**Label applicator for a print-and-apply station**

**Who and why**
- Packing lines that print a label and must place it on goods up to half a metre below the printer.
- An applicator with a stroke and a turn. It hangs on the printer and carries a vacuum pad.
- 150 a year. Middle price class.

**What it must do**
- Stroke 600 mm, downward, 500 mm/s peak.
- Turn 90°, resettable to 180°, 300°/s.
- Carry a 0.15 kg pad with label, centred between its two outer screws.
- Report contact before the steady press exceeds 50 N.
- Survive a full-speed landing on hard goods. Pads give 100 N/mm.
- When the printer's stop circuit cuts the current, halt within 50 mm and stay.
- Pad position settable without steps: 8 mm in height, 12 mm across.

**Limits**
- Retracted, without pad: 1000 x 240 x 135 mm, 7 kg.
- Retracted, nothing lower than 70 mm below the lower hinge point. Goods pass there.
- Dry indoor use.

**Fits to**
- Printer: two hinge points on a vertical line, 5 mm pins, 314 mm apart. From the lower one (up/across): hole for a 4 mm locating pin 311/58.5, M5 thread 311/22.5, seats 109.5/61.5 and 291/57.
- Supply: 24 V DC, 15 W in all, nine-pin D-sub; air at 4.5 bar, 8 mm hose.
- Pad: M4 at 33 mm from the turn axis, M3 12 mm beside it, M3 at 10 mm; 4 mm vacuum tube.
- Each pad brings an 8 mm support-air tube, to be fed at either of two places.

**Maker**
- A small machine-building shop. No budget for dies or moulds. One fitter builds and sets each unit with hand tools.

---

## What the landing asks for

The moving head comes to about 2.7 kg with rod and pad, so lifting it takes 26 N. The hard case is landing. A 2.4 kg head at 0.5 m/s on a pad of 100 N/mm gives a blow of 0.5 × √(100 000 × 2.4) = 245 N. Full cylinder thrust (90 N) and weight (26 N) bring it to 361 N. I size everything from pad to rail for that.

The other driver is the space below the printer. The head may go there, but nothing may stay there.

## Keeping the goods' path clear

| Choice | Taken | Alternative | Why it loses |
|---|---|---|---|
| Stroke drive | Air cylinder | Electric belt axis | 26 N × 0.5 m/s = 13 W before any acceleration, out of 15 W |
| Guide | Rail travels through a fixed block | Fixed rail, moving block | About 600 mm of rail would always hang below the printer |
| Tubes to the head | Chain, then a duct that travels with the head | Chain clipped straight to the head | The chain would follow the head down among the goods |
| Valves for stroke and turn | Three positions, closed in the middle | Two positions, spring return | With the current cut, air would still drive the head to one end |

The rail is 713 mm long. At full stroke it still reaches 6 mm past the guide block. The duct is 456 mm long, so at full stroke the chain's last pivot is still 30 mm above the box's lower edge. Anchor and duct lie 99.5 mm apart; the chain's least radius of 38 mm needs 76 mm.

The valves and board sit in a box behind a back plate that hangs on the printer like a door. An upright and a cross arm carry the stroke unit beside the box.

## Stroke: force, rod and guide

A 16 mm bore with a 6 mm rod pulls 173 mm² × 0.45 MPa = 78 N, three times the 26 N to be lifted. A 12 mm bore would pull 38 N, which leaves little for friction.

Downward, 90 N plus 26 N of weight would overcome the 78 N that supply pressure holds on the rod side, and the head would lunge whatever the throttle does. A reducing valve gives the cap side 2.5 bar: 50 + 26 = 76 N, just balanced.

From the cylinder's nose to the bush in the head, the extended rod spans about 650 mm. With pinned ends it buckles at π² × 200 000 × 63.6 / 650² = 297 N, against 90 N of thrust.

The pad's load lies at most 90 mm from the cylinder's axis, also at 180°. That makes 361 × 0.09 = 32 N m, or about 640 N at each end of the block's 50.5 mm steel body. The size 20 guide is rated at 17.8 kN. Under a steady 39 N press, the same offset bends the full rail section about 0.4 mm at the end of the stroke, and somewhat more with its holes.

The rail alone guides the head. The rod ends in a plunger whose 7.3 mm tip floats in an 8 mm bush, 0.35 mm to each side. Where the rail bends further, the long rod yields at about 0.14 N/mm, so the two don't fight.

## Feeling the goods

The plunger can slide 2.5 mm in the head against a coil spring. The 1.1 mm wire with two working coils gives about 1.9 N/mm, so 13 N at rest and 18 N at the end. A magnetic switch is set to trip halfway, where the goods bear about 15 N of spring and 24 N of head: 39 N.

## Turning without loading the shaft

Bringing 0.23 kg at 40 mm to 300°/s in 0.05 s takes about 0.04 N m. A size 30 vane actuator gives 1.6 N m. Its ends are set by two steel posts on a stop plate, and a third hole gives 180°.

Its shaft bears only 25 N endwise, so the landing must bypass it. The pad holder lies on three acetal glides and an acetal thrust ring, which bridge the 1 mm gap to the stop plate. If one glide took all 361 N on its 22 mm² face, it would see 16 MPa. From there the load goes through the actuator's body and a plate into the rail's end.

## Pieces for 150 a year

At this volume no casting or moulding die pays. Most pieces are milled, turned, or cut from sheet and bar.

| Pieces | Material | Process |
|---|---|---|
| Back plate, corner piece | 6061-T6, painted | milled |
| End and far walls, mounting bar, latch strip, ribbon clamp | 6061-T6, anodised | milled |
| Upright, cross arm, adjusting block, carrier, cylinder bracket, barrel holder | 6061-T6, anodised | milled |
| Head block, actuator plate, stop plate, pad holder, rail end | 6061-T6, anodised | milled |
| Manifold | 6061-T6, anodised | milled, cross-drilled |
| Side wall, box cover | DC01, painted | laser-cut, bent |
| Cable cover | stainless 304 | laser-cut |
| Hinge strip | C45, nickel-plated | milled |
| Plunger, retainer, locating pin, seating washers | stainless 303 | turned |
| Stop posts, nose nut | 11SMnPb30 | turned |
| Glides, thrust ring | acetal | turned |
| Duct, support profile | 6063-T6, anodised | sawn from extruded stock; duct milled and drilled, profile tapped |
| Contact spring | spring steel, zinc-plated | coiled |
| Chain guard | stainless 304 | bent |
| Control board | FR4 | etched, reflowed |

Bought: cylinder, vane actuator, rail with guide block, chain, five valves, reducing and shut-off valves, ejector, sensors, throttles, fittings and screws.

## Air, current and tubes

The inlet valve vents the manifold when shut, though the stroke and turn valves can still hold air in their drives. One manifold feeds the stroke and turn valves, and three small valves for vacuum, blow-off and support air. The blow-off valve gets no exhaust, because that would vent the vacuum.

Seven 1 W coils, five 10 mA sensors and 20 mA for the controller take 7 + 1.2 + 0.5 = 8.7 W if everything is on.

The chain carries two turn tubes, the vacuum tube and the contact switch's lead. They are tied at both ends. Two cylinder tubes and three switch leads leave under the cable cover and cross to the cylinder. One tube ends at its front port; the other and the leads run on along the barrel.

## Building, setting and service

1. Hinge strip, latch, washers and corner piece go on the back plate, then the dowelled mounting bar and the board.
2. The valve block is built on the bench and screwed in. Ejector, reducing valve and walls follow.
3. The cross member is clamped to the bar. A setting screw moves it over 11 mm, more than the bar's 10 mm hole pitch. The arm's slot gives 14 mm across.
4. The stroke unit is built separately. Its head is run by hand before the cylinder bracket and nose nut are tightened.
5. The pad holder is pressed onto ring and glides while it is clamped, so no gap is left for the shaft to take up.
6. Stroke unit, chain, tubes and covers close the job.

The vacuum and support-air needles and the reducing valve are reached through 7 mm holes in the cover. With the thumb screw out, the unit swings aside on its hinge.

## Check against the brief

| Target | Verdict |
|---|---|
| 600 mm stroke | met |
| 90° turn, 180° option | met, by moving one post |
| 0.15 kg pad | met; 78 N lifts 26 N, and 1.6 N m turns what needs 0.04 N m |
| 500 mm/s, 300°/s | to be tested; set by throttles |
| Contact reported below 50 N steady | met, 39 N |
| Full-speed hard landing | to be tested; sized for 361 N |
| Halt within 50 mm and stay | halt to be tested; trapped air should hold within 30 mm, plus 0.5 mm for each millisecond the valve takes to close. Staying not met: the air leaks and the head sinks |
| Setting 8 mm and 12 mm | met, 11 and 14 mm |
| 1000 x 240 x 135 mm | about 884 x 215 x 118 mm with its tubes, 13 mm wider at the outer cross setting and 9 mm longer at the top height setting; to be checked with the rod lock, which moves the cylinder up |
| 70 mm below lower hinge point | met, 61.5 mm |
| 7 kg | 5.8 kg estimated without the rod lock, to be weighed with it |
| 15 W | met, 8.7 W, or 9.7 W with one more 1 W coil for the rod lock |
| Printer, supply and pad fits | met: lugs 314 mm apart, pin 311/58.5, thread 311/22.5, seats 109.5/61.5 and 291/57; nine-pin plug, 8 mm inlet; M4 and M3 at 33 mm, M3 at 10 mm, 4 mm tube, two 8 mm support-air sockets; to be tried on a printer |
| Dry indoor use | met; aluminium, and steel that is plated, painted, stainless or kept oiled |
| One fitter, hand tools | to be tried on the first unit |
| Middle price | not costed; bought pieces and shop hours must be added up before release |

Weak spots:
- Hard goods feel the full landing peak, far above 39 N. Fragile goods need a slower stroke; the buyer has yet to say which goods come.
- The pad rests on the goods for an estimated 0.1 to 0.5 s before it lifts, so they must stand still. Whether they do is also to be asked.
- A pad that lands edge first, outside the glides, can still bend the shaft. I need the largest pad's size from the buyer, and must spread the glides to suit.
- After a stop, air stays trapped until the valves' hand buttons release it. Leaks or those buttons can bring the 2.7 kg head down on someone's hands, so before release the cylinder must get a rod lock that closes when current or air is cut, and opens only once the rod side is under pressure again.
- The cylinder's free end and the duct are not handles. I estimate they bear 45 N and 100 N sideways. Both need a warning mark.
- With the stroke upward, the head's 24 N would overcome the 13 N spring. The brief asks only for a downward stroke, so the spring stays and the instructions rule out the other.

The rod lock isn't in the model yet. These points have to be worked out first:
- A lock for the 6 mm rod that may close while the rod moves, and holds at least 90 + 26 = 116 N of full thrust and weight.
- Its place: the length limit, less 9 mm for the height setting, lets the cylinder move up by 1000 - 884 - 9 = 107 mm at most, and bracket, switches and tubes must follow. The rod must be longer by as much; even with 107 mm more it buckles only at 297 × (650 / 757)² = 219 N.
- Its valve, with a port on the manifold and a tube to the lock, and the means to keep it shut until the rod side is under pressure.

design.py (build123d, millimetres) builds the pieces and their assembly, and ends with product, the parts list, where each made piece names the folder of its shop programs. Its other words: bodies: what moves as one, the first standing still; joins: how the copies of a body hold; joints: a tree, each at 0 in the pose drawn; holds_by: the pair that keeps a setting, or hand, or load; stops: copies that meet at the end of a range; loops: pins that close a linkage; springs: their two ends; cables: drawn only; order: each copy with the way it comes from, and how far; show: about six seconds of the product at work; stands: false if it is held, hung or bolted down; mounted: what a wall, door or bench holds; limp: a chain's hinge; hosted: borne by the machine named in part_of; part_of: the larger machine; in_place: wound, tied or threaded where it sits; yearly: how many are made in a year; spec: the ratings, loads, sizes and flows of such a product; turn: leaves its place by turning; drives: what moves each axis; tools: tool points with their payload. Part 1 of 4:

FILE: design.py
"""Pneumatic stroke-turn label applicator, right-hand, 600 mm stroke, lying on its cover, retracted, without a pad."""
import math
from functools import cache

from build123d import *


UP, DOWN, FAR, NEAR, LEFT, RIGHT = (0, 0, 1), (0, 0, -1), (1, 0, 0), (-1, 0, 0), (0, 1, 0), (0, -1, 0)
PITCH = {2: 0.4, 2.5: 0.45, 3: 0.5, 4: 0.7, 5: 0.8, 6: 1, 8: 0.75, 9.73: 0.907, 16: 1.5}  # M8 and M16 are fine; 9.73 is G1/8
CORE = {2: 1.6, 2.5: 2.05, 3: 2.5, 4: 3.3, 5: 4.2, 6: 5, 8: 7.25, 9.73: 8.8, 16: 14.5}
CLEAR = {2: 2.4, 2.5: 2.9, 3: 3.4, 4: 4.5, 5: 5.5, 6: 6.6}
SEAT = {3: 6, 4: 8, 5: 9.5, 6: 11}
G18 = 9.73
CUTTER_R = 3.2  # upright inside corners keep the cutter's radius
DOWEL_GRIP, DOWEL_PLAY = 0.02, 0.03  # a dowel's seat is reamed so much under size, and its mate so much over
HEAVY_WASHER_D, HEAVY_WASHER_T = 15, 2  # DIN 7349 M5, under each screw in a slot

# Control box. Its pieces share X and Y with the product.
BOX_W, BOX_L, BOX_Z, SKIRT_Z = 83, 290, 14, 23
PLATE_L, PLATE_Z, PLATE_T, RIM_H, RIM_W, FAR_RIM_W, LEFT_RIM_W = 385, 82, 7, 5, 5.5, 3, 3
DECK_Z = PLATE_Z + PLATE_T
OVERHANG_STEP = 2
HINGE_Y, HINGE_D, LUG_R = 77, 5, 6
NEAR_LUG_L, NEAR_LUG_Y, NEAR_LUG_HOLE = 28, 65, (7, 69.5)
MID_LUG_X, LUG_RELIEF, LUG_RELIEF_DEEP = (57, 66), ((50, 57), (60, 80)), 1
LEFT_RIM_X = (245, 346)
CABLE_COVER_X, CABLE_COVER_Y, CABLE_COVER_T, CABLE_COVER_R = (244, 319), (5.8, 79.7), 1, 1
NEAR_LUG_GROOVE, SPARE_NOTCH_H, DECK_POCKET_DEEP, LEFT_RIM_H = 1.5, 2, 4, 6
RIB_W, RIB_YS, RIB_TOE_X, RIB_END_X, RIB_SCREW_X = 5, (23, 57.5), 231, 254, 249.5
FAR_RIB_Y, FAR_RIB_X = (37, 43.5), (309, 331)
CHANNEL_X, CHANNEL_DEEP, SPARE_NOTCH_X = (256, 275), 2, (287, 309)
SPARE_GROOVE_D, SPARE_GROOVE_DEEP, SPARE_GROOVE_PITCH = 5, 1.5, 7
CABLE_SLOT = [(215, 68, 3.2), (234, 68, 2), (234, 62, 3), (259, 62, 3.2), (259, 80, 3.2), (215, 80, 3.2)]
DECK_POCKET = ((105, 112), (59, 75))
BAR_SCREWS, MANIFOLD_SCREWS = [(153.5, 13), (250, 13)], [(171, 73), (184, 73)]  # the second bar screw lies under the cable cover
BAR_DOWELS, BAR_DOWEL_OUT, WALL_TOP_SCREW_Y = [(108, 11), (240, 11)], 3.8, 60
WASHERS, WASHER_D, WASHER_T = [(171, 15.5), (352.5, 20)], 14, 3.5  # the first one's screw goes on into the mounting bar
STRIP_X, STRIP_Y0, STRIP_LUG_L = (360, 381.8), 5.7, 12
STRIP_MID_X, STRIP_PIN_Y, STRIP_SCREW_Y, THUMB_Y = 372.5, 18.5, 37, 54.5
THUMB_L, THUMB_THREAD_L, THUMB_WAIST = 17, 6, 3.9
LATCH_X, LATCH_Y, LATCH_T, LATCH_NOSE_X, LATCH_SCREW_Y, LATCH_H = 352.5, (37, 72), 2, 343, 59.5, 4.5
BUFFER_X, BUFFER_Y, BUFFER_H = (229, 248), (28.5, 41), 7
CORNER_L, CORNER_T, CORNER_H, CORNER_TOP_L, CORNER_WALL_L, CORNER_WALL_T = 40, 21.5, 29, 16, 9, 10
SOCKETS, SOCKET_D, SOCKET_SCREW_X = [(15, 21), (23, 11)], 8, 5  # places B and A of the support-air tube, along and above the deck
SOCKET_DEEP, AIR_PORT, AIR_WAY_D, AIR_WAY_H, AIR_HOLE_D = 18, (19, 16), 3.2, 21, 10  # one drilling feeds both places
TICK_ANGLES, TICK_RS, TICK_D, TICK_DEEP = range(-90, 91, 30), (5.1, 5.8), 1, 0.15  # the scale that the tube is aimed by
PIN_D, PIN_GRIP, PIN_SHANK_L, PIN_COLLAR_D, PIN_COLLAR_T, PIN_L = 4, 0.03, 9, 7, 1, 6
CORNER_SCREWS = [(31, 6.7), (31, 16)]
WALL_T, RETURN_L, RETURN_T, RETURN_HOLE = 6, 33, 3.5, (22, 39)
LEDGE_L, LEDGE_T, LEDGE_Y0, LEDGE_SCREWS = 18, 8, 22, [(13, 27), (13, 69.5)]
SHEET_T, SHEET_R, SIDE_HOLE = 1, 2, (58, 32)
SIDE_FLANGE_W, SIDE_SCREWS = 16, [(50, 11), (88, 11)]
SIDE_X, SIDE_FLANGE_X, RELIEF = (33.2, 97.8), 42, 4
LAP_L, LAP_Y = 5, SHEET_T + 0.2  # a lip behind each end of the side wall
COVER_X, COVER_H, COVER_LIP, NEEDLE_HOLE_D = (6.2, 289.7), 67.7, 8.5, 7  # the cover ends short of the chain anchor's flange
COVER_PLAY = 0.5  # on each side of the cover's lip, to the upright and to the far wall
BAR_X, BAR_T, BAR_FLANGE_W, BAR_FLANGE_T = (98, 283), 10, 22, 12
ROW_X, ROW_Z, ROW_PITCH, ROW_N = 124, 57, 10, 16
CLAMP_ROW_X, CLAMP_ROW_Z = 114, 30.5  # a second row, below duct and chain, for the upright's screws
KEY_X, KEY_Z, KEY_W, KEY_DEEP = (118, 256), 42, 6, 2
FAR_WALL_SCREWS = [(5.5, 45), (5.5, 74)]
HOOD_SCREW_XS, HOOD_SCREW_Y, HOOD_SCREW_ZS = (12, 286.5), 42, (78, 26)
INLET_AT, INLET_D = (52, 32), 14  # across and up the far wall
INLET_AXIS, INLET_MOUTH, KNOB_D, KNOB_X, SHUT_OFF_PLUG_D = 26, 27, 15, (-38, -18), 8  # the hose leaves toward the hinge, under the chain

# Valves, ejector and board
MANIFOLD_X, MANIFOLD_Y, MANIFOLD_H = (116, 192), (32, 79), 18
MANIFOLD_Z = PLATE_Z - MANIFOLD_H
GALLERY_Y, GALLERY_STEP, GALLERY_D, PORT_D = 53, 11, 6, 3
STATION_X, STATION_PITCH = 128, 13
STATIONS = [STATION_X + STATION_PITCH * k for k in range(5)]  # support air, vacuum, blow-off, turn, stroke
STATION_GALLERIES = [(0, 1), (0, 1), (0,), (-1, 0, 1), (-1, 0, 1)]  # 0 is the supply; the blow-off valve gets no exhaust, which would spoil the vacuum
VALVE_W, VALVE_H, VALVE_L, COIL_L, VALVE_SCREW_Y, VALVE_PORT_Y, GASKET_T = 11, 19, 41, 20, 17, 6, 0.8
VALVE_Z = MANIFOLD_Z - VALVE_H
EJECTOR_AT, EJECTOR_L, EJECTOR_W, EJECTOR_H, EJECTOR_PORT_STEP, EJECTOR_SCREW_X = (70, 52), 48, 16, 16, 12, 20.5
REDUCER_AT, REDUCER_L, REDUCER_W, REDUCER_H, REDUCER_FOOT_T, REDUCER_SCREW_X = (261, 38), 26, 15, 26, 4, 17
REDUCER_IN_X, REDUCER_SET_X, REDUCER_OUT_Z = -8, 5, -21
BOARD_X, BOARD_Z, BOARD_L, BOARD_H, BOARD_T = 194, 23, 88, 46, 1.6
STANDOFF_M = 3  # both threads, major diameter
STANDOFF_PITCH = 0.5  # thread pitch
STANDOFF_L = 6  # length of the hexagon, the height that it gives
STANDOFF_STUD = 6  # stud length
STANDOFF_AF = 5.5  # width across flats
STANDOFF_DEPTH = 4.5  # female thread depth
BOARD_HOLES = [(u, v) for u in (5, BOARD_L - 5) for v in (5, BOARD_H - 5)]
HEADER_AT = (31, 38)
VALVE_SOCKETS = [(u, 6) for u in (13, 20.2, 27.4, 35.6, 44.8)]  # the last two take two coils each
SENSOR_SOCKETS = [(54, 6), (63.5, 6), (73, 6), (73, 14), (63.5, 14)]  # three piston switches, contact, vacuum
PLUG_AT, PLUG_TURN, PLUG_W, PLUG_H = (190.5, 16.5), -123, 30.8, 12.5  # D-sub, shell size E
RIBBON_CORES, RIBBON_PITCH, RIBBON_T, RIBBON_GAP = 9, 1.27, 0.9, 0.7  # AWG 28 flat cable to UL 2651, and its seat in the clamp
GRIP_AT, GRIP_L, GRIP_W, GRIP_T, GRIP_SCREW_X = (BOARD_X + HEADER_AT[0], 44), 28, 8, 4, 10  # clamp of the flat cable

# Cross member and carrier
CROSS_X, CROSS_W, ARM_L, ARM_T, ARM_R, SLOT_SEAT = 212, 40, 102, 11, 5, 7
UPRIGHT_T, WEB_T, FOOT_TOP, CLAMP_T, CLAMP_Z, CREST_T, CREST_H = 13, 8, 27, 17, (70, 85), 7, 2.5
EAR_SPAN, EAR_TOP, EAR_SLOT_X, EAR_SLOT_L = 106, 38, 40, 14  # a spanner reaches both screws from the cover's side
UPRIGHT_SCREW_XS, ARM_SCREW_STEP, ARM_DOWEL_STEP = (174, 254), 7, 15.5
ARM_SLOT_OFF, ARM_SLOT_TRAVEL, CARRIER_SCREW_STEP = 6, 14, 9  # sets the pad across the label
ADJUSTER_X, ADJUSTER_L, ADJUSTER_R, ADJUSTER_SEAT = 184, 12, 2, 5.2
SETTING_AT, SETTING_L = (-9, 78), 14  # sets the pad's height from 2 below to 9 above, more than one pitch of the rows
RAIL_Y, RAIL_Z, RAIL_X, RAIL_W, RAIL_H, RAIL_WAIST = -59.5, 65, (152, 865), 20, 17.5, 14.6  # profile rail size 20, seat up
RAIL_HOLE_X, RAIL_PITCH, RAIL_HOLES, RAIL_SINK = 166, 60, 11, 8.5
GUIDE_X, GUIDE_L, GUIDE_STEEL_L, GUIDE_W, GUIDE_H, GUIDE_GAP, GUIDE_HOLES = 220, 77.5, 50.5, 44, 30, 4.6, (36, 32)
CARRIER_TOP = RAIL_Z - GUIDE_H
CARRIER_X, CARRIER_Y, CARRIER_T, CARRIER_FOOT_X, CARRIER_GROOVE = (172, 258), (-83, -34.5), 10, (184, 246), 3
DATUM_H = 4  # the guide block's datum side is pressed against this shoulder
GUIDE_SCREW_GRIP = 10.5
BRACKET_X, BRACKET_T, BRACKET_TOP, BRACKET_RING_T, RING_D = (184, 245), 13, 52, 6.5, 23
BRACKET_RELIEF = 0.8  # the ring's underside clears the guide block by so much
BRACKET_SCREW_XS, BRACKET_SCREW_Z, EARTH_AT = (191, 229), 31, (-88, 47.5)  # the earthing screw takes the host's strap against static
PROFILE_X, PROFILE_Y, PROFILE_Z, PROFILE_W = (238, 430), -89.5, 47, 15
SLOT_MOUTH, SLOT_LIP, SLOT_W, SLOT_DEEP, SLOT_NUT_T = 3.2, 1.1, 5.7, 4.2, 2.4
SHELF_END_X, SHELF_T, SHELF_SCREW_XS = 269, 6.3, (252, 264)
HOLDER_L, HOLDER_GAP, HOLDER_GAP_Z, HOLDER_GRIP, HOLDER_BORE = 38, (10, 26), -12, 12, 17.4

# Cylinder, ISO 6432, bore 16. Its origin is the shoulder behind the nose.
STROKE, CYL_X, CYL_Y, CYL_Z = 600, 224, -84.5, 72
BORE_D, BARREL_D, HEAD_D, HEAD_L, NOSE_D, NOSE_L, ROD_D, ROD_OUT, ROD_THREAD_L = 16, 17.3, 20, 13, 16, 17, 6, 22, 16
NOSE_PLAY, NOSE_NUT_D, NOSE_NUT_T = 0.2, 22, 6
NUT_PIN_D, NUT_PIN_DEEP = 2.5, 1.6  # four holes for a pin spanner
BUMPER_T, PISTON_L, REAR_HEAD_L, PLUG_IN, SEAL_SQUEEZE = 2, 20, 23, 5, 0.4
CHAMBER_END = HEAD_L + PLUG_IN + 2 * BUMPER_T + STROKE + PISTON_L
PORT_XS, PORT_SEAT = (6.5, 650), (9, 7.5)
SWITCH_XS, SWITCH_L, SWITCH_H, BAND_T = (688, 736, 834), 26, 5.5, 1.5
TIE_XS, TIE_W, BUNDLE_D, BUNDLE_OFF, BUNDLE_LEAN = (490, 655), 2.5, 10, 14, 20
THROTTLE_AXIS, THROTTLE_REACH, THROTTLE_DROOP = 7, 19, 20

# Head
HEAD_X, HEAD_Y, HEAD_Z, HOUSING_TOP, HOUSING_Y = (152, 190), (-96, -42), (62, 76), 81, -80
WING_X, WING_Y = 158, -17
TONGUE_END_X, TONGUE_Z, TONGUE_PLAY, TONGUE_SCREW_XS = 218, 57, 0.5, (172, 214)  # carries the duct from inside
BUSH_BORE = 8  # shaft diameter
BUSH_OD = 10  # housing bore
BUSH_L = 10  # length
BUSH_WALL = 1.0  # wall thickness
BUSH_CH = 0.6  # length of the 20 degree lead-in outside
CONTACT_TRAVEL = 2.5  # the spring gives 13 to 18 N; stroke down, the goods bear 39 N with the head's weight when the switch trips
SPRING_L, SPRING_D, SPRING_WIRE, SPRING_FREE, SPRING_COILS, COLLAR_AF, COLLAR_T = 10, 17, 1.1, 17, 2, 16, 2
PLUNGER_FLOAT = 0.35  # to each side: the head follows the rail, and the rod follows the cylinder
PLUNGER_D, PLUNGER_TIP_L, SPIGOT_D, RETAINER_THREAD_L = 8.8, 16.5, 14.2, 8.5  # plunger, bush and magnet inside the head
RETAINER_D, RETAINER_T, DAMPER_T, MAGNET_D, MAGNET_DEEP = 14, 3, 1.5, 4, 26
GROOVE_Y, GROOVE_W, GROOVE_SCREW_X, CONTACT_SWITCH_X, SWITCH_SET = -92.5, 4, 184.5, (159, 188.5), 1.5
FLANGE_SCREWS, FLANGE_PIN = [(-47, 70.5), (-68.5, 70.5)], (-73.5, 65.5)
FLANGE_T, FLANGE_WEB_T, FLANGE_R, FLANGE_LOW_Z, COUPLING_OFF = 9, 6, 26, 36, 31.5
END_PLATE_X, END_PLATE_W, END_PLATE_T, END_STOP_H, END_SCREW_XS = (804, 880), 22, 4, 14, (816, 836, 856)
GUARD_X, GUARD_D, GUARD_Y, GUARD_DROP, GUARD_R, GUARD_IN = 872.5, 4, -36, 32, 5, 14

# Turn axis. Angles run from +Y toward +Z.
TURN_Y, TURN_Z, VANE_X, VANE_D, VANE_L = -32, 42, 103, 50, 40
PILOT_D, PILOT_L, SHAFT_D, SHAFT_FLAT, VANE_PCD = 16, 2, 8, 3, 43
FRONT_ANGLES, REAR_ANGLES, PORT_ANGLES, NOTCH_ANGLES = (30, 150, 270), (90, 210, 330), (245, 295), (90, 160)
CHAMBER_D, CHAMBER_X, HUB_D, VANE_T, STOPPER_ANGLE, PORT_X = 37, (9, 31), 12, 4, 22, 26
BEARING_D, BEARING_W, BEARING_XS, SEAL_XS = 16, 5, (1.5, 33.5), (7.75, 32.25)
FLAT_THROTTLE_AXIS, FLAT_THROTTLE_H, FLAT_THROTTLE_X = 8, 12.7, (-14, 16)
STOP_T, STOP_Y, STOP_Z, STOP_RS, STOP_SEAT_D = 6, (-37, 25), (-37, 38), (5, 11), 10
STOP_CORNERS, STOP_LEDGE, SPARE_MOUTH = (9, 6), 2.5, 1.2
POSTS, SPARE_POST, POST_D, POST_L, POST_BORE = [(13, 19.5), (-15, -13)], (13, -16.5), 12, 6.5, 5.2  # 0, 90 and 180 degrees
LEVER_T, LEVER_GAP, LEVER_W, LEVER_REACH, LEVER_TAIL, LEVER_HEAD_W, LEVER_HEAD_H = 14, 1, 14, 40, 12.5, 25, 17
PAD_HOLES, CLAMP_SCREW_Z, SLIT_W, TURN_AT = [(0, 33, 4), (-12, 33, 3), (0, 10, 3)], -8.3, 1, 4
LAND_Y, LAND_H = -4.5, 0.5  # the raised block that locates the pad
GLIDES, GLIDE_D, GLIDE_SEAT, GLIDE_PLAY = [(3, 34), (-6, 34), (-20, 28)], 6, 3, 0.03
THRUST_D, THRUST_SEAT, THRUST_GRIP, THRUST_BORE = 19, 3.5, 0.1, 8.2

# Duct and energy chain
DUCT_X, DUCT_Y, DUCT_Z, DUCT_W, DUCT_H, DUCT_WALL, DUCT_CUT_L = (164, 620), -24.5, 53.5, 18, 25, 1.5, 30
DUCT_SCREWS = [(168, -26), (185, -26)]
WINDOW_L, WINDOW_W = 20, 14.6  # in the duct's underside, for the tie
LINKS, LINK_PITCH, LINK_H, LINK_W, LINK_CHEEK, LINK_EYE_R, LINK_PIN_D, LINK_BEND = 34, 20, 15, 22.6, 1.4, 6, 5, 30
LINK_BACK_BEND, ANCHOR_BACK_BEND = 0.3, 2  # the chain stands upright on its shoulders; it leans out at the anchor only
ANCHOR_Y, ANCHOR_L, ANCHOR_SCREW_Z, CHAIN_END_L, SPIGOT_L, CHAIN_FAN = 75, 17, 16, 10, 16, 1.8  # both end brackets
TUBE_D, LEAD_D = 4, 2.6
CHAIN_BUNDLE_W, CHAIN_BUNDLE_Z, TURN_TUBE_UP, VACUUM_TUBE_UP, CONTACT_LEAD_UP = 9, (-4.3, 7.1), 1.8, -2.1, 5.7
TAB_T, TAB_NECK_L, TAB_NECK_W, TAB_HEAD_L, ANCHOR_TAB_L = 2, 3.5, 6, 2.5, 8.5  # each bracket's tab that the tubes are tied to


# Features

def block(x, y, z, mode=Mode.ADD):
    with Locations((min(x), min(y), min(z))):
        Box(abs(x[1] - x[0]), abs(y[1] - y[0]), abs(z[1] - z[0]), align=Align.MIN, mode=mode)


def about(middle, width):
    return middle - width / 2, middle + width / 2


def polar(radius, angle):
    return radius * math.cos(math.radians(angle)), radius * math.sin(math.radians(angle))


def outline(corners):
    """A sketch through corners (u, v) or (u, v, radius)."""
    with BuildSketch(mode=Mode.PRIVATE) as sketch:
        Polygon(*[c[:2] for c in corners], align=None)
        for c in corners:
            if len(c) > 2:
                fillet(sketch.vertices().sort_by_distance((*c[:2], 0))[0], c[2])
    return sketch.sketch


def prism(plane, corners, span, mode=Mode.ADD):
    """An outline on Plane.XY, YZ or XZ, extruded over a span of the third axis."""
    way = Vector([abs(c) for c in plane.z_dir])
    extrude(Pos(way * span[0]) * (plane * outline(corners)), span[1] - span[0], dir=way, mode=mode)


def rounded(u, v, r):
    return [(u[0], v[0], r), (u[1], v[0], r), (u[1], v[1], r), (u[0], v[1], r)]


def slot(at, way, along, travel, width, depth):
    with BuildSketch(Plane(at, x_dir=along, z_dir=way), mode=Mode.PRIVATE) as sketch:
        SlotCenterToCenter(travel, width)
    extrude(sketch.sketch, depth, dir=way, mode=Mode.SUBTRACT)


def turned(profile, axis=Axis.Z, mode=Mode.ADD):
    """A profile of (radius, length) revolved about Z or X."""
    face = Plane.XZ * outline(profile if axis == Axis.Z else [(h, r) for r, h in profile])
    revolve(face, axis, mode=mode)


def boss(points, way, d, length, mode=Mode.ADD):
    with Locations(*[Plane(p, z_dir=way) for p in points]):
        Cylinder(d / 2, length, align=(Align.CENTER, Align.CENTER, Align.MIN), mode=mode)


def hexagon(at, way, af, length, mode=Mode.ADD, corner=None):
    with BuildSketch(Plane(at, x_dir=corner, z_dir=way), mode=Mode.PRIVATE) as sketch:
        RegularPolygon(af / 2, 6, major_radius=False)
    extrude(sketch.sketch, length, dir=way, mode=mode)


def drill(points, way, d, depth):
    boss(points, way, d, depth, Mode.SUBTRACT)


def tap(points, way, m, depth):
    """A blind tapped hole; the core hole runs on under the thread."""
    drill(points, way, m, depth)
    drill(points, way, CORE[m], depth + 1.6 * PITCH[m])


def ream(points, way, d, depth):
    """A blind reamed hole; its pilot hole runs on."""
    drill(points, way, d, depth)
    drill(points, way, round(d - 0.2, 1), depth + 0.8)


def counterbore(points, way, m, seat, depth, d=None):
    drill(points, way, CLEAR[m], depth)
    drill(points, way, d or SEAT[m], seat)


def lead_in(points, way, d, size=0.5):
    with Locations(*[Plane(p, z_dir=way) for p in points]):
        Cone(d / 2 + size, d / 2, size, align=(Align.CENTER, Align.CENTER, Align.MIN), mode=Mode.SUBTRACT)


def countersink(points, way, m, depth):
    drill(points, way, CLEAR[m], depth)
    lead_in(points, way, CLEAR[m], (2.24 * m - CLEAR[m]) / 2)


def at_x(x, points):
    return [(x, y, z) for y, z in points]


def at_y(y, points):
    return [(x, y, z) for x, z in points]


def at_z(z, points):
    return [(x, y, z) for x, y in points]


# Control box

def make_back_plate():
    deck, rim, rib = PLATE_T, PLATE_T + RIM_H, PLATE_T + RIM_H - CABLE_COVER_T
    far_rim_x, left_rim_y = PLATE_L - FAR_RIM_W, BOX_W - LEFT_RIM_W
    with BuildPart() as plate:
        block((0, PLATE_L), (0, BOX_W), (0, deck))
        block((BOX_L, PLATE_L), (0, BOX_W), (0, OVERHANG_STEP), Mode.SUBTRACT)
        # rims
        prism(Plane.XY, [(CORNER_L, 0), (PLATE_L, 0), (PLATE_L, BOX_W), (far_rim_x, BOX_W), (far_rim_x, RIM_W, CUTTER_R), (CORNER_L, RIM_W)], (deck, rim))
        block(LEFT_RIM_X, (left_rim_y, BOX_W), (deck, deck + LEFT_RIM_H))
        block(SPARE_NOTCH_X, (0, RIM_W), (deck + SPARE_NOTCH_H, rim), Mode.SUBTRACT)
        drill([(x, 0, deck + SPARE_NOTCH_H - SPARE_GROOVE_DEEP + SPARE_GROOVE_D / 2) for x in spare_grooves], LEFT, SPARE_GROOVE_D, RIM_W)
        # hinge lugs; the near one is grooved for the hinge pin
        block((0, NEAR_LUG_L), (NEAR_LUG_Y, BOX_W), (deck, rim))
        block((0, NEAR_LUG_L), about(HINGE_Y, 6.4), (deck + NEAR_LUG_GROOVE, rim), Mode.SUBTRACT)
        shoulder = polar(LUG_R, 135)
        toe = HINGE_Y + shoulder[0] - shoulder[1] - RIM_H
        prism(Plane.YZ, [(toe - 4, 1), (BOX_W, 1), (BOX_W, rim), (HINGE_Y, rim), (HINGE_Y + shoulder[0], rim + shoulder[1]), (toe, deck, 4), (toe - 4, deck)], MID_LUG_X)
        boss([(MID_LUG_X[0], HINGE_Y, rim)], FAR, 2 * LUG_R, MID_LUG_X[1] - MID_LUG_X[0])
        drill([(MID_LUG_X[0], HINGE_Y, rim)], FAR, HINGE_D, MID_LUG_X[1] - MID_LUG_X[0])
        prism(Plane.XY, rounded(*LUG_RELIEF, CUTTER_R), (deck - LUG_RELIEF_DEEP, rim), Mode.SUBTRACT)
        tap(at_z(rim, [NEAR_LUG_HOLE]), DOWN, 4, 5)
        # ribs under the cable cover
        for y in RIB_YS:
            prism(Plane.XZ, [(RIB_TOE_X, deck), (RIB_END_X, deck), (RIB_END_X, rib), (CABLE_COVER_X[0], rib)], about(y, RIB_W))
        prism(Plane.XZ, [(FAR_RIB_X[0], deck), (FAR_RIB_X[1], deck), (CABLE_COVER_X[1], rib), (FAR_RIB_X[0], rib)], FAR_RIB_Y)
        tap([(RIB_SCREW_X, y, rib) for y in RIB_YS], DOWN, 2.5, 6.5)
        # cable ways
        prism(Plane.XY, [(CHANNEL_X[0], -1), (CHANNEL_X[1], -1), (CHANNEL_X[1], left_rim_y, CUTTER_R), (CABLE_SLOT[2][0] + 5, left_rim_y), (CABLE_SLOT[2][0] + 5, CABLE_SLOT[2][1]), (CHANNEL_X[0], CABLE_SLOT[2][1])], (deck - CHANNEL_DEEP, rim), Mode.SUBTRACT)
        prism(Plane.XY, CABLE_SLOT, (0, deck), Mode.SUBTRACT)
        prism(Plane.XY, rounded(*DECK_POCKET, CUTTER_R), (deck - DECK_POCKET_DEEP, deck), Mode.SUBTRACT)
        # fastenings
        counterbore(at_z(deck, BAR_SCREWS[:1] + MANIFOLD_SCREWS), DOWN, 4, 4.2, deck)
        countersink(at_z(deck, BAR_SCREWS[1:]), DOWN, 4, deck)
        ream(at_z(0, BAR_DOWELS), UP, 4 + DOWEL_PLAY, BAR_DOWEL_OUT + 0.5)
        countersink(at_z(deck, [wall_top_screw]), DOWN, 3, deck)
        drill(at_z(deck, WASHERS[:1]), DOWN, CLEAR[4], deck)
        drill(at_z(deck, WASHERS[1:] + [(STRIP_MID_X, STRIP_SCREW_Y)]), DOWN, 4, deck)
        drill([(LATCH_X, LATCH_SCREW_Y, deck)], DOWN, 3, deck)
        drill([(STRIP_MID_X, THUMB_Y, deck)], DOWN, 5, deck)
        drill([(STRIP_MID_X, STRIP_PIN_Y, deck)], DOWN, PIN_D + 0.2, deck)
        drill(at_z(0, CORNER_SCREWS), UP, CLEAR[3], deck)
        drill(at_z(0, [AIR_PORT]), UP, AIR_HOLE_D, deck)
        tap(at_z(0, LEDGE_SCREWS + SIDE_SCREWS + ejector_screws + reducer_screws + grip_screws), UP, 3, 4.8)
    return plate.part


def make_corner_piece():
    """The pad's set brings the support-air tube for one socket and a stopper for the other, each with its O-ring."""
    with BuildPart() as corner:
        prism(Plane.XZ, [(0, 0), (CORNER_L, 0), (CORNER_L, RIM_H), (CORNER_TOP_L, CORNER_H, 3), (0, CORNER_H)], (0, CORNER_T))
        block((0, CORNER_WALL_L), (CORNER_WALL_T, CORNER_T), (0, CORNER_H), Mode.SUBTRACT)
        ream(at_y(0, SOCKETS), LEFT, SOCKET_D, SOCKET_DEEP)
        lead_in(at_y(0, SOCKETS), LEFT, SOCKET_D)
        for x, z in SOCKETS:
            drill([(0, CORNER_WALL_T / 2, z)], FAR, 4, x)
            drill([(0, CORNER_WALL_T / 2, z)], FAR, SEAT[4], SOCKET_SCREW_X + 0.5)
        for start, end in ticks:
            start, end = [p + Vector(RIGHT) * (TICK_D / 2 - TICK_DEEP) for p in (start, end)]
            drill([start], end - start, TICK_D, (end - start).length)
            with Locations(*[Plane(p, z_dir=end - start) for p in (start, end)]):
                Sphere(TICK_D / 2, mode=Mode.SUBTRACT)
        tap(at_z(0, [AIR_PORT]), UP, 5, 4.2)
        drill(at_z(0, [AIR_PORT]), UP, AIR_WAY_D, AIR_WAY_H)
        with Locations((*AIR_PORT, AIR_WAY_H)):
            Cone(AIR_WAY_D / 2, 0, 0.3 * AIR_WAY_D, align=(Align.CENTER, Align.CENTER, Align.MIN), mode=Mode.SUBTRACT)  # the drill's point
        tap(at_z(0, CORNER_SCREWS), UP, 3, 6.5)
    return corner.part


def make_end_wall():
    top, skirt, inner = PLATE_Z - BOX_Z, SKIRT_Z - BOX_Z, BOX_W - SHEET_T
    with BuildPart() as wall:
        block((0, WALL_T), (0, BOX_W), (0, top))
        block((WALL_T, RETURN_L), (0, RETURN_T), (skirt, top))
        block((RETURN_L, RETURN_L + LAP_L), (LAP_Y, RETURN_T), (skirt, top))
        block((WALL_T, LEDGE_L), (LEDGE_Y0, inner), (top - LEDGE_T, top))
        block((WALL_T, LEDGE_L), about(HOOD_SCREW_Y, 12), (SHEET_T, SHEET_T + 10))
        drill([(RETURN_HOLE[0], 0, RETURN_HOLE[1] - BOX_Z)], LEFT, 4, RETURN_T)
        drill(at_z(top, LEDGE_SCREWS), DOWN, CLEAR[3], LEDGE_T)
        tap([(HOOD_SCREW_XS[0], inner, HOOD_SCREW_ZS[0] - BOX_Z)], RIGHT, 3, 6.5)
        tap([(HOOD_SCREW_XS[0], HOOD_SCREW_Y, SHEET_T)], UP, 3, 6.5)
    return wall.part


def make_side_wall():
    top, t, r = PLATE_Z - SKIRT_Z, SHEET_T, SHEET_R
    flange_x = (SIDE_FLANGE_X, SIDE_X[1])
    with BuildPart() as wall:
        block((SIDE_X[0], flange_x[0] - t), (0, t), (0, top))
        block(SIDE_X, (0, t), (0, top - RELIEF))
        prism(Plane.YZ, [(0, 0), (t, 0), (t, top - t, r), (SIDE_FLANGE_W, top - t), (SIDE_FLANGE_W, top), (0, top, r + t)], flange_x)
        drill([(SIDE_HOLE[0], 0, SIDE_HOLE[1] - SKIRT_Z)], LEFT, 3, t)
        drill(at_z(top, SIDE_SCREWS), DOWN, CLEAR[3], t)
    return wall.part


def make_mounting_bar():
    top = PLATE_Z - SKIRT_Z
    lap_x, lap_top = BAR_X[0] - LAP_L, top - BAR_FLANGE_T - CUTTER_R
    with BuildPart() as bar:
        prism(Plane.XZ, [(lap_x, 0), (BAR_X[1], 0), (BAR_X[1], top), (BAR_X[0], top), (BAR_X[0], lap_top, CUTTER_R), (lap_x, lap_top)], (0, BAR_T))
        block((lap_x, BAR_X[0]), (0, LAP_Y), (0, top), Mode.SUBTRACT)
        block(BAR_X, (BAR_T, BAR_FLANGE_W), (top - BAR_FLANGE_T, top))
        slot((sum(KEY_X) / 2, 0, KEY_Z - SKIRT_Z), LEFT, FAR, KEY_X[1] - KEY_X[0], KEY_W, KEY_DEEP)
        for x, z in ((ROW_X, ROW_Z), (CLAMP_ROW_X, CLAMP_ROW_Z)):
            drill([(x + ROW_PITCH * k, 0, z - SKIRT_Z) for k in range(ROW_N)], LEFT, 5, BAR_T)
        tap(at_z(top, BAR_SCREWS), DOWN, 4, 8.5)
        drill(at_z(top, WASHERS[:1]), DOWN, 4, BAR_FLANGE_T)
        ream(at_z(top, BAR_DOWELS), DOWN, 4 - DOWEL_GRIP, 12.5 - BAR_DOWEL_OUT)
        tap([(BAR_X[1], y, z - SKIRT_Z) for y, z in FAR_WALL_SCREWS], NEAR, 4, 8.5)
        tap([(BOARD_X + u, BAR_T, BOARD_Z + v - SKIRT_Z) for u, v in BOARD_HOLES], RIGHT, 3, 6.8)
    return bar.part


def make_far_wall():
    """Its origin is on the inner face, at the height of the product's origin."""
    t, y, z = BOX_L - BAR_X[1], (SHEET_T, BOX_W - SHEET_T), (BOX_Z + SHEET_T, PLATE_Z)
    way_y, way_z, lip_y = ANCHOR_Y - 7, about(DUCT_Z, 19), SHEET_T + 2 * COVER_PLAY
    with BuildPart() as wall:
        prism(Plane.YZ, [(lip_y, z[0], 3), (y[1], z[0], 3), (y[1], way_z[0]), (way_y, way_z[0], CUTTER_R), (way_y, way_z[1], CUTTER_R), (y[1], way_z[1]), (y[1], z[1]), (y[0], z[1]),
                         (y[0], SKIRT_Z + 3), (lip_y, SKIRT_Z + 1, CUTTER_R)], (0, t))
        drill(at_x(0, FAR_WALL_SCREWS), FAR, CLEAR[4], t)
        drill(at_x(0, [INLET_AT]), FAR, INLET_D + 0.25, t)
        drill(at_x(0, anchor_screws), FAR, 3, t)
        tap([(t / 2, y[1], HOOD_SCREW_ZS[1])], RIGHT, 3, 6.5)
        tap([(t / 2, HOOD_SCREW_Y, z[0])], UP, 3, 6.5)
        tap([(t / 2, WALL_TOP_SCREW_Y, z[1])], DOWN, 3, 8)
    return wall.part


def make_box_cover():
    top, lip, lip_y, t, r = COVER_H, COVER_LIP, COVER_PLAY, SHEET_T, SHEET_R
    with BuildPart() as cover:
        prism(Plane.YZ, [(lip_y, lip), (lip_y, 0, r + t), (BOX_W, 0, r + t), (BOX_W, top), (BOX_W - t, top), (BOX_W - t, t, r), (lip_y + t, t, r), (lip_y + t, lip)], COVER_X)
        drill([(x, HOOD_SCREW_Y, 0) for x in HOOD_SCREW_XS], UP, CLEAR[3], t)
        drill([(x, BOX_W, z - BOX_Z) for x, z in zip(HOOD_SCREW_XS, HOOD_SCREW_ZS)], RIGHT, CLEAR[3], t)
        drill(at_z(0, needle_holes), UP, NEEDLE_HOLE_D, t)  # screwdriver holes for the two needles and the reducing valve
    return cover.part


def make_cable_cover():
    with BuildPart() as cover:
        prism(Plane.XY, rounded(CABLE_COVER_X, CABLE_COVER_Y, CABLE_COVER_R), (0, CABLE_COVER_T))
        drill([(RIB_SCREW_X, y, 0) for y in RIB_YS], UP, CLEAR[2.5], CABLE_COVER_T)
    return cover.part


def make_hinge_strip():
    """Its origin is under the middle of its screw."""
    x, y = [v - STRIP_MID_X for v in STRIP_X], (STRIP_Y0 - STRIP_SCREW_Y, BOX_W - STRIP_SCREW_Y)
    axis, lug_x = HINGE_Y - STRIP_SCREW_Y, (x[1] - STRIP_LUG_L, x[1])
    with BuildPart() as strip:
        prism(Plane.XY, [(x[0], y[0]), (x[1], y[0], CUTTER_R + 0.3), (x[1], y[1]), (x[0], y[1])], (0, RIM_H))
        boss([(lug_x[0], axis, RIM_H)], FAR, 2 * LUG_R, STRIP_LUG_L)
        block(x, y, (-LUG_R, 0), Mode.SUBTRACT)
        root = strip.edges().filter_by(Axis.X).filter_by(lambda e: abs(e.center().Y - axis + LUG_R) < 0.01)
        fillet(root, 2.2)
        drill([(x[0], axis, RIM_H)], FAR, HINGE_D, x[1] - x[0])
        countersink([(0, 0, RIM_H)], DOWN, 4, RIM_H)
        drill([(0, THUMB_Y - STRIP_SCREW_Y, RIM_H)], DOWN, 8, RIM_H)
        drill([(0, STRIP_PIN_Y - STRIP_SCREW_Y, RIM_H)], DOWN, PIN_D, RIM_H)
    return strip.part


def make_locating_pin():
    seat, collar, r = (PIN_D + PIN_GRIP) / 2, PIN_COLLAR_D / 2, PIN_D / 2
    with BuildPart() as pin:
        turned([(0, -PIN_SHANK_L), (seat - 0.4, -PIN_SHANK_L), (seat, 0.6 - PIN_SHANK_L), (seat, 0), (collar, 0), (collar, PIN_COLLAR_T), (r, PIN_COLLAR_T), (r, PIN_L - 1), (r - 0.7, PIN_L), (0, PIN_L)])
    return pin.part


def make_latch_strip():
    """Its origin is under its screw."""
    y = [v - LATCH_SCREW_Y for v in LATCH_Y]
    with BuildPart() as latch:
        prism(Plane.XY, [(LATCH_NOSE_X - LATCH_X, y[0]), (STRIP_X[0] - LATCH_X - 0.1, y[0]), (STRIP_X[0] - LATCH_X - 0.1, y[0] + 6.5), (5, y[0] + 6.5, 2.2), (5, y[1], 1), (-5, y[1], 1), (-5, y[0] + 6.5, 2.2), (LATCH_NOSE_X - LATCH_X, y[0] + 6.5)], (0, LATCH_H))
        block((-10, 10), (y[0] + 6.5, y[1]), (LATCH_T, RIM_H), Mode.SUBTRACT)
        slot((0, -4, 0), UP, LEFT, 14, CLEAR[3], LATCH_T)
    return latch.part


def make_seating_washer():
    r = WASHER_D / 2
    with BuildPart() as washer:
        turned([(0, 0), (r, 0), (r, WASHER_T - 0.4), (r - 0.4, WASHER_T), (0, WASHER_T)])
        countersink([(0, 0, WASHER_T)], DOWN, 4, WASHER_T)
    return washer.part


def make_buffer():
    """A stock block, notched with a knife to lap over the cable cover."""
    with BuildPart() as buffer:
        block(BUFFER_X, BUFFER_Y, (0, BUFFER_H))
        block((CABLE_COVER_X[0] - 0.2, BUFFER_X[1]), BUFFER_Y, (0, RIM_H + 0.1), Mode.SUBTRACT)
    return buffer.part


def make_manifold():
    """Its origin is on the valve face, under the supply gallery, at X = 0 of the box."""
    y, mid = [v - GALLERY_Y for v in MANIFOLD_Y], MANIFOLD_H / 2
    exhausts = [(MANIFOLD_X[0], side * GALLERY_STEP, mid) for side in (-1, 1)]
    with BuildPart() as manifold:
        block(MANIFOLD_X, y, (0, MANIFOLD_H))
        tap([(MANIFOLD_X[1], 0, mid)], NEAR, G18, 7)
        drill([(MANIFOLD_X[1], 0, mid)], NEAR, GALLERY_D, MANIFOLD_X[1] - STATIONS[0] + 3)
        tap(exhausts, FAR, G18, 7)
        drill(exhausts, FAR, GALLERY_D, STATIONS[-1] - MANIFOLD_X[0] + 3)
        drill([(x, k * GALLERY_STEP, 0) for x, galleries in zip(STATIONS, STATION_GALLERIES) for k in galleries], UP, PORT_D, mid)
        tap([(x, side * VALVE_SCREW_Y, 0) for x in STATIONS for side in (-1, 1)], UP, 2.5, 6.8)
        tap([(x, y - GALLERY_Y, MANIFOLD_H) for x, y in MANIFOLD_SCREWS], DOWN, 4, 6.5)
    return manifold.part


def make_ribbon_clamp():
    """Squeezes the flat cable against the back plate, at Z = 0"""
    with BuildPart() as clamp:
        prism(Plane.XY, rounded(about(0, GRIP_L), about(0, GRIP_W), 1), (-GRIP_T, 0))
        block(about(0, RIBBON_CORES * RIBBON_PITCH + 1), about(0, GRIP_W), (-RIBBON_GAP, 0), Mode.SUBTRACT)
        drill([(side * GRIP_SCREW_X, 0, 0) for side in (-1, 1)], DOWN, CLEAR[3], GRIP_T)
    return clamp.part


def make_control_board():
    """X runs along the box, Y down it, and the parts stand toward +Z."""
    with BuildPart() as board:
        block((0, BOARD_L), (-BOARD_H, 0), (0, BOARD_T))
        drill([(u, -v, 0) for u, v in BOARD_HOLES], UP, 3.2, BOARD_T)
    return board.part


# Cross member and carrier

def make_upright():
    """Its origin is in the middle of its face on the mounting bar, at the height of the product's origin."""
    x = about(0, CROSS_W)
    with BuildPart() as upright:
        block(x, (-WEB_T, 0), (ARM_T, CLAMP_Z[1]))
        block(x, (-UPRIGHT_T, -WEB_T), (ARM_T, FOOT_TOP))
        block(x, (-CLAMP_T, -WEB_T), CLAMP_Z)
        block(x, (-CREST_T, 0), (CLAMP_Z[1], CLAMP_Z[1] + CREST_H))
        block(x, (0, KEY_DEEP - 0.3), about(KEY_Z, KEY_W - 0.06))
        for side in (-1, 1):
            root, tip = side * CROSS_W / 2, side * EAR_SPAN / 2
            prism(Plane.XZ, [(0, ARM_T), (root, ARM_T), (root, SKIRT_Z, CUTTER_R), (tip, SKIRT_Z, 3), (tip, EAR_TOP, 3), (root, EAR_TOP, CUTTER_R), (root, ROW_Z), (0, ROW_Z)], (-WEB_T, 0))
            slot((side * EAR_SLOT_X, -WEB_T, CLAMP_ROW_Z), LEFT, FAR, EAR_SLOT_L, CLEAR[5], WEB_T)
        tap(at_z(ARM_T, arm_screws), UP, 5, 11.5)
        drill(at_z(ARM_T, arm_dowels), UP, 4.1, 7)
    return upright.part


def make_adjusting_block():
    """Its screw is sunk clear of the chain, and stays tight when the pad's height is set."""
    x = about(0, ADJUSTER_L)
    with BuildPart() as adjuster:
        block(x, (-WEB_T, 0), (KEY_Z - KEY_W / 2, CLAMP_Z[1]))
        prism(Plane.XY, [(x[0], -WEB_T), (x[0], -CLAMP_T, ADJUSTER_R), (x[1], -CLAMP_T), (x[1], -WEB_T)], CLAMP_Z)
        block(x, (0, KEY_DEEP - 0.3), about(KEY_Z, KEY_W - 0.06))
        counterbore([(0, -WEB_T, ROW_Z)], LEFT, 5, ADJUSTER_SEAT, WEB_T)
        drill(at_x(x[0], [SETTING_AT]), FAR, 5, ADJUSTER_L)
    return adjuster.part


def make_cross_arm():
    x, length = about(0, CROSS_W), ARM_SLOT_TRAVEL + 2 * CARRIER_SCREW_STEP
    with BuildPart() as arm:
        prism(Plane.XY, [(x[0], 0), (x[0], -ARM_L, ARM_R), (x[1], -ARM_L, ARM_R), (x[1], 0)], (0, ARM_T))
        counterbore(at_z(0, arm_screws), UP, 5, 5.5, ARM_T)
        drill(at_z(0, arm_dowels), UP, 4 - DOWEL_GRIP, ARM_T)
        slot((0, RAIL_Y - ARM_SLOT_OFF, 0), UP, LEFT, length, CLEAR[5], ARM_T)
        slot((0, RAIL_Y - ARM_SLOT_OFF, 0), UP, LEFT, length, HEAVY_WASHER_D + 1, SLOT_SEAT)
    return arm.part


def make_carrier():
    """Its origin is under the middle of the guide block, at the height of the product's origin."""
    x, y, foot_x = [v - GUIDE_X for v in CARRIER_X], [v - RAIL_Y for v in CARRIER_Y], [v - GUIDE_X for v in CARRIER_FOOT_X]
    foot, under = ARM_T - CARRIER_GROOVE, CARRIER_TOP - CARRIER_T
    with BuildPart() as carrier:
        block(x, y, (under, CARRIER_TOP))
        block(x, (GUIDE_W / 2, y[1]), (CARRIER_TOP, CARRIER_TOP + DATUM_H))
        block(foot_x, y, (foot, under))
        block(about(CROSS_X - GUIDE_X, CROSS_W + 0.05), y, (foot, ARM_T), Mode.SUBTRACT)
        counterbore(at_z(foot, guide_holes), UP, 5, CARRIER_TOP - GUIDE_SCREW_GRIP - foot, CARRIER_TOP - foot)
        tap([(x - GUIDE_X, y - RAIL_Y, ARM_T) for x, y in carrier_screws], UP, 5, 11.5)
        tap([(sx - GUIDE_X, y[0], BRACKET_SCREW_Z) for sx in BRACKET_SCREW_XS], LEFT, 4, 9)
        drill([(sum(BRACKET_SCREW_XS) / 2 - GUIDE_X, y[0], BRACKET_SCREW_Z)], LEFT, 4.1, 7)
    return carrier.part


def make_cylinder_bracket():
    """Its origin is on the cylinder's axis, at the shoulder."""
    x, inner = [v - CYL_X for v in BRACKET_X], CARRIER_Y[0] - CYL_Y
    y, low, top, seat = (inner - BRACKET_T, inner), CARRIER_TOP - CARRIER_T - CYL_Z, BRACKET_TOP - CYL_Z, PROFILE_Z - CYL_Z
    step, end = PROFILE_X[0] - CYL_X - 3.5, SHELF_END_X - CYL_X
    with BuildPart() as bracket:
        prism(Plane.XZ, [(x[0], low), (x[1], low), (x[1], seat - SHELF_T, CUTTER_R), (end, seat - SHELF_T), (end, seat), (step, seat, CUTTER_R), (step, top), (0, top, CUTTER_R), (0, 0), (-BRACKET_RING_T, 0), (-BRACKET_RING_T, top, CUTTER_R), (x[0], top)], y)
        boss([(0, 0, 0)], NEAR, RING_D, BRACKET_RING_T)
        fillet(bracket.edges().filter_by(Axis.X).sort_by_distance((-BRACKET_RING_T / 2, inner, -RING_D / 2))[0], 6.5)
        block((-BRACKET_RING_T, 0), (inner, RING_D / 2), (top, RAIL_Z - GUIDE_GAP + BRACKET_RELIEF - CYL_Z), Mode.SUBTRACT)
        drill([(0, 0, 0)], NEAR, NOSE_D + NOSE_PLAY, BRACKET_RING_T)
        lead_in([(0, 0, 0)], NEAR, NOSE_D + NOSE_PLAY)
        counterbore([(sx - CYL_X, y[0], BRACKET_SCREW_Z - CYL_Z) for sx in BRACKET_SCREW_XS], LEFT, 4, 4.5, BRACKET_T)
        ream([(sum(BRACKET_SCREW_XS) / 2 - CYL_X, y[1], BRACKET_SCREW_Z - CYL_Z)], RIGHT, 4 - DOWEL_GRIP, 8)
        drill([(sx - CYL_X, PROFILE_Y - CYL_Y, seat) for sx in SHELF_SCREW_XS], DOWN, CLEAR[3], SHELF_T)
        tap([(x[0], EARTH_AT[0] - CYL_Y, EARTH_AT[1] - CYL_Z)], FAR, 4, 9)
    return bracket.part


def profile_section():
    """The corners of a 15 x 15 slotted profile."""
    h, neck = PROFILE_W / 2, SLOT_MOUTH / 2
    half = [(neck, h), (neck, h - SLOT_LIP), (SLOT_W / 2, h - SLOT_LIP), (SLOT_W / 2, h - 3.5), (2.1, h - SLOT_DEEP)]
    side = [(h, h - 0.6), (h - 0.6, h), *half, *[(-u, v) for u, v in reversed(half)]]
    return [p for u_v in (lambda u, v: (u, v), lambda u, v: (-v, u), lambda u, v: (-u, -v), lambda u, v: (v, -u)) for p in (u_v(*c) for c in side)]


def make_support_profile():
    length = PROFILE_X[1] - PROFILE_X[0]
    with BuildPart() as profile:
        prism(Plane.YZ, profile_section(), (0, length))
        tap([(length, 0, 0)], NEAR, 3, 9.5)
    return profile.part

def make_barrel_holder():
    """Its origin is on the cylinder's axis, at the end of the support profile."""
    y, low = about(PROFILE_Y - CYL_Y, PROFILE_W), PROFILE_Z - CYL_Z
    screw = (PROFILE_Y - CYL_Y, low + PROFILE_W / 2)
    with BuildPart() as holder:
        prism(Plane.YZ, [(y[0], low, 1), (y[1], low, 1), (y[1], -6), (0, 0), (-RING_D / 2, 0), (y[0], -6)], (0, HOLDER_L))
        boss([(0, 0, 0)], FAR, RING_D, HOLDER_L)
        fillet(holder.edges().filter_by(Axis.X).filter_by(lambda e: abs(e.center().Y - y[1]) < 0.01 and e.center().Z > low + 5), 5.5)
        drill([(0, 0, 0)], FAR, HOLDER_BORE, HOLDER_L)
        lead_in([(0, 0, 0)], FAR, HOLDER_BORE)
        block(HOLDER_GAP, (-RING_D, RING_D), (HOLDER_GAP_Z, RING_D), Mode.SUBTRACT)
        counterbore(at_x(HOLDER_L, [screw]), NEAR, 3, HOLDER_L - HOLDER_GRIP, HOLDER_L)
    return holder.part


# Rail and guide block

def rail_section(play=0):
    w, n, h = RAIL_W / 2 + play, RAIL_WAIST / 2 + play, RAIL_H
    half = [(w, play), (w, -0.45 * h), (n, -0.58 * h), (n, -0.68 * h), (w, -0.8 * h), (w, -0.95 * h - play), (w - 0.05 * h, -h - play)]
    return half + [(-u, v) for u, v in reversed(half)]


def make_rail():
    """Its origin is on its seat, at the first hole. Its near end butts on the actuator plate, which takes the shock of landing."""
    x = [v - RAIL_HOLE_X for v in RAIL_X]
    holes = [(RAIL_PITCH * k, 0, -RAIL_H) for k in range(RAIL_HOLES)]
    with BuildPart() as rail:
        prism(Plane.YZ, rail_section(), x)
        block(x, about(RAIL_W / 2 - 3.5, 0.8), (-0.4, 0), Mode.SUBTRACT)  # marks the datum side
        drill(holes, UP, 6, RAIL_H)
        drill(holes, UP, SEAT[5], RAIL_SINK)
        drill([(sx - RAIL_HOLE_X, 0, 0) for sx in END_SCREW_XS], DOWN, 4, 8)
    return rail.part


def make_guide_block():
    with BuildPart() as guide:
        prism(Plane.YZ, rounded(about(0, GUIDE_W), (-GUIDE_H, -GUIDE_GAP), 0.6), about(0, GUIDE_STEEL_L))
        prism(Plane.YZ, rounded(about(0, GUIDE_W - 1.2), (1.2 - GUIDE_H, -GUIDE_GAP), 1.5), about(0, GUIDE_L))  # end caps
        prism(Plane.YZ, rail_section(0.1), about(0, GUIDE_L), Mode.SUBTRACT)
        drill(at_z(-GUIDE_H, guide_holes), UP, 5, 6.5)
    return guide.part


def make_rail_end():
    """Its origin is on the rail's seat, at the rail's end."""
    x, pin = [v - RAIL_X[1] for v in END_PLATE_X], (GUARD_X - RAIL_X[1], END_PLATE_W / 2, 0)
    with BuildPart() as end:
        block(x, about(0, END_PLATE_W), (0, END_PLATE_T))
        block((0, x[1]), about(0, END_PLATE_W), (END_PLATE_T - END_STOP_H, 0))
        countersink([(sx - RAIL_X[1], 0, END_PLATE_T) for sx in END_SCREW_XS], DOWN, 4, END_PLATE_T)
        drill([pin], RIGHT, GUARD_D + 0.1, GUARD_IN)
        drill([(x[1], 3, 0)], NEAR, 3, x[1] - pin[0])
    return end.part


def make_chain_guard():
    """Stands between the chain and the rail's end. Its origin is at its end in the rail end."""
    reach = GUARD_Y - RAIL_Y - END_PLATE_W / 2 + GUARD_IN
    with BuildPart() as guard:
        with BuildLine(Plane.YZ) as path:
            FilletPolyline((0, 0), (reach, 0), (reach, -GUARD_DROP), radius=GUARD_R)
        with BuildSketch(Plane.XZ):
            Circle(GUARD_D / 2)
        sweep(path=path.line)
    return guard.part


# Cylinder, as sold
# Air cushions at both ends stop the head (2.7 kg at 0.5 m/s); only the bumpers behind them are drawn

def make_cylinder_head():
    r, nose, plug = HEAD_D / 2, NOSE_D / 2, BORE_D / 2
    with BuildPart() as head:
        turned([(4, -NOSE_L), (nose - 0.9, -NOSE_L), (nose, 0.9 - NOSE_L), (nose, 0), (r - 0.5, 0), (r, 0.5), (r, HEAD_L - 0.8), (r - 0.8, HEAD_L), (plug, HEAD_L), (plug, HEAD_L + PLUG_IN),
                (4, HEAD_L + PLUG_IN), (4, 1), (3.2, 1), (3.2, -1), (5, -1), (5, -5), (4, -5)], Axis.X)
        block(about(PORT_XS[0], 11), (-r, -PORT_SEAT[0]), (-r, r), Mode.SUBTRACT)
        drill([(PORT_XS[0], -PORT_SEAT[0], 0)], LEFT, 5, 4.2)
        drill([(PORT_XS[0], -PORT_SEAT[0], 0)], LEFT, 2.5, PORT_SEAT[0])
    return head.part


def make_cylinder_barrel():
    with BuildPart() as barrel:
        boss([(HEAD_L, 0, 0)], FAR, BARREL_D, CHAMBER_END - HEAD_L + 2)
        drill([(HEAD_L, 0, 0)], FAR, BORE_D, CHAMBER_END)
    return barrel.part


def make_cylinder_cap():
    r, end = BARREL_D / 2, CHAMBER_END + REAR_HEAD_L - PLUG_IN
    with BuildPart() as cap:
        turned([(0, CHAMBER_END), (BORE_D / 2, CHAMBER_END), (BORE_D / 2, CHAMBER_END + 2), (r, CHAMBER_END + 2), (r, end - 1), (r - 1, end), (0, end)], Axis.X)
        port = (PORT_XS[1], -PORT_SEAT[1], 0)
        block(about(port[0], 11), (-r, port[1]), (-r, r), Mode.SUBTRACT)
        drill([port], LEFT, 5, 4.2)
        drill([port], LEFT, 2.5, PORT_SEAT[1] + 1)
        drill([(CHAMBER_END, 0, 0)], FAR, 3, port[0] - CHAMBER_END + 1.5)
    return cap.part


def make_ring(bore, d, length):
    """A plain ring on the X axis: bush, seal, bumper or magnet."""
    with BuildPart() as ring:
        boss([(0, 0, 0)], FAR, d, length)
        drill([(0, 0, 0)], FAR, bore, length)
    return ring.part


def make_lip_seal(bore, d, length):
    mid = (bore + d) / 4
    with BuildPart() as seal:
        turned([(bore / 2, 0), (d / 2, 0), (d / 2, length), (mid + 0.5, length), (mid, length / 2), (mid - 0.5, length), (bore / 2, length)], Axis.X)
    return seal.part


def make_piston():
    r = BORE_D / 2 - 0.1
    with BuildPart() as piston:
        turned([(ROD_D / 2, 0), (r, 0), (r, 2), (5.5, 2), (5.5, 5), (r, 5), (r, 8), (5.5, 8), (5.5, 12), (r, 12), (r, 15), (5.5, 15), (5.5, 18), (r, 18), (r, PISTON_L), (ROD_D / 2, PISTON_L)], Axis.X)
    return piston.part


def make_piston_rod():
    tip, r = -ROD_OUT - ROD_THREAD_L, ROD_D / 2
    with BuildPart() as rod:
        turned([(0, tip), (r - 0.6, tip), (r, tip + 0.6), (r, CHAMBER_END - 0.5), (0, CHAMBER_END - 0.5)], Axis.X)
        for side in (-1, 1):
            block((0.3 - ROD_OUT, -NOSE_L - 0.5), (-r, r), (2.5 * side, r * side), Mode.SUBTRACT)
    return rod.part


def make_nut(m, af, height):
    with BuildPart() as nut:
        hexagon((0, 0, 0), UP, af, height)
        turned([(0, 0), (af / 2, 0), (0.6 * af, 0.06 * af), (0.6 * af, height - 0.06 * af), (af / 2, height), (0, height)], mode=Mode.INTERSECT)
        drill([(0, 0, 0)], UP, m, height)
    return nut.part


def make_nose_nut():
    """Round, so that it turns above the guide block. M16 x 1.5, the nose thread of ISO 6432."""
    r = NOSE_NUT_D / 2
    with BuildPart() as nut:
        turned([(0, 0), (r, 0), (r, NOSE_NUT_T - 0.5), (r - 0.5, NOSE_NUT_T), (0, NOSE_NUT_T)])
        drill([(0, 0, 0)], UP, NOSE_D, NOSE_NUT_T)
        for at, way in nut_pins:
            drill([at], way, NUT_PIN_D, NUT_PIN_DEEP)
    return nut.part


def make_cylinder_switch():
    """It lies on its band; the origin is on the cylinder's axis, at the lead's end."""
    low = BARREL_D / 2 + BAND_T
    with BuildPart() as switch:
        prism(Plane.YZ, [(-4, low), (4, low), (4, low + SWITCH_H, 1.5), (-4, low + SWITCH_H, 1.5)], (0, SWITCH_L))
        boss([(0, 0, low + SWITCH_H / 2)], NEAR, 4, 3)
    return switch.part


def make_switch_band():
    r = BARREL_D / 2
    with BuildPart() as band:
        block((1, SWITCH_L - 1), (-5, 5), (r - 2, r + BAND_T))
        for x in (1, SWITCH_L - 8):
            boss([(x, 0, 0)], FAR, BARREL_D + 2 * BAND_T, 7)
            block((x, x + 7), (r - 2, r + 7.5), (0, 6))
            boss([(x + 3.5, r + 4.5, 6)], UP, 5.5, 3)
        drill([(0, 0, 0)], FAR, BARREL_D, SWITCH_L)
        block((0, SWITCH_L), (r - 2, r + 2), (2.5, 3.5), Mode.SUBTRACT)
    return band.part


def make_barrel_tie():
    with BuildPart() as tie:
        for grow, mode in ((0.9, Mode.ADD), (0, Mode.SUBTRACT)):
            big, small = BARREL_D / 2 + grow, BUNDLE_D / 2 + grow
            lean = math.degrees(math.acos((small - big) / BUNDLE_OFF))
            a, b = polar(big, lean), polar(small, lean)
            boss([(0, 0, 0)], FAR, 2 * big, TIE_W, mode)
            boss([(0, -BUNDLE_OFF, 0)], FAR, 2 * small, TIE_W, mode)
            prism(Plane.YZ, [a, (b[0] - BUNDLE_OFF, b[1]), (b[0] - BUNDLE_OFF, -b[1]), (a[0], -a[1])], (0, TIE_W), mode)
        block(about(TIE_W / 2, 4.5), about(-BUNDLE_OFF - 1, 4.5), (-BUNDLE_D / 2 - 4.5, -BUNDLE_D / 2 - 0.5))
    return tie.part
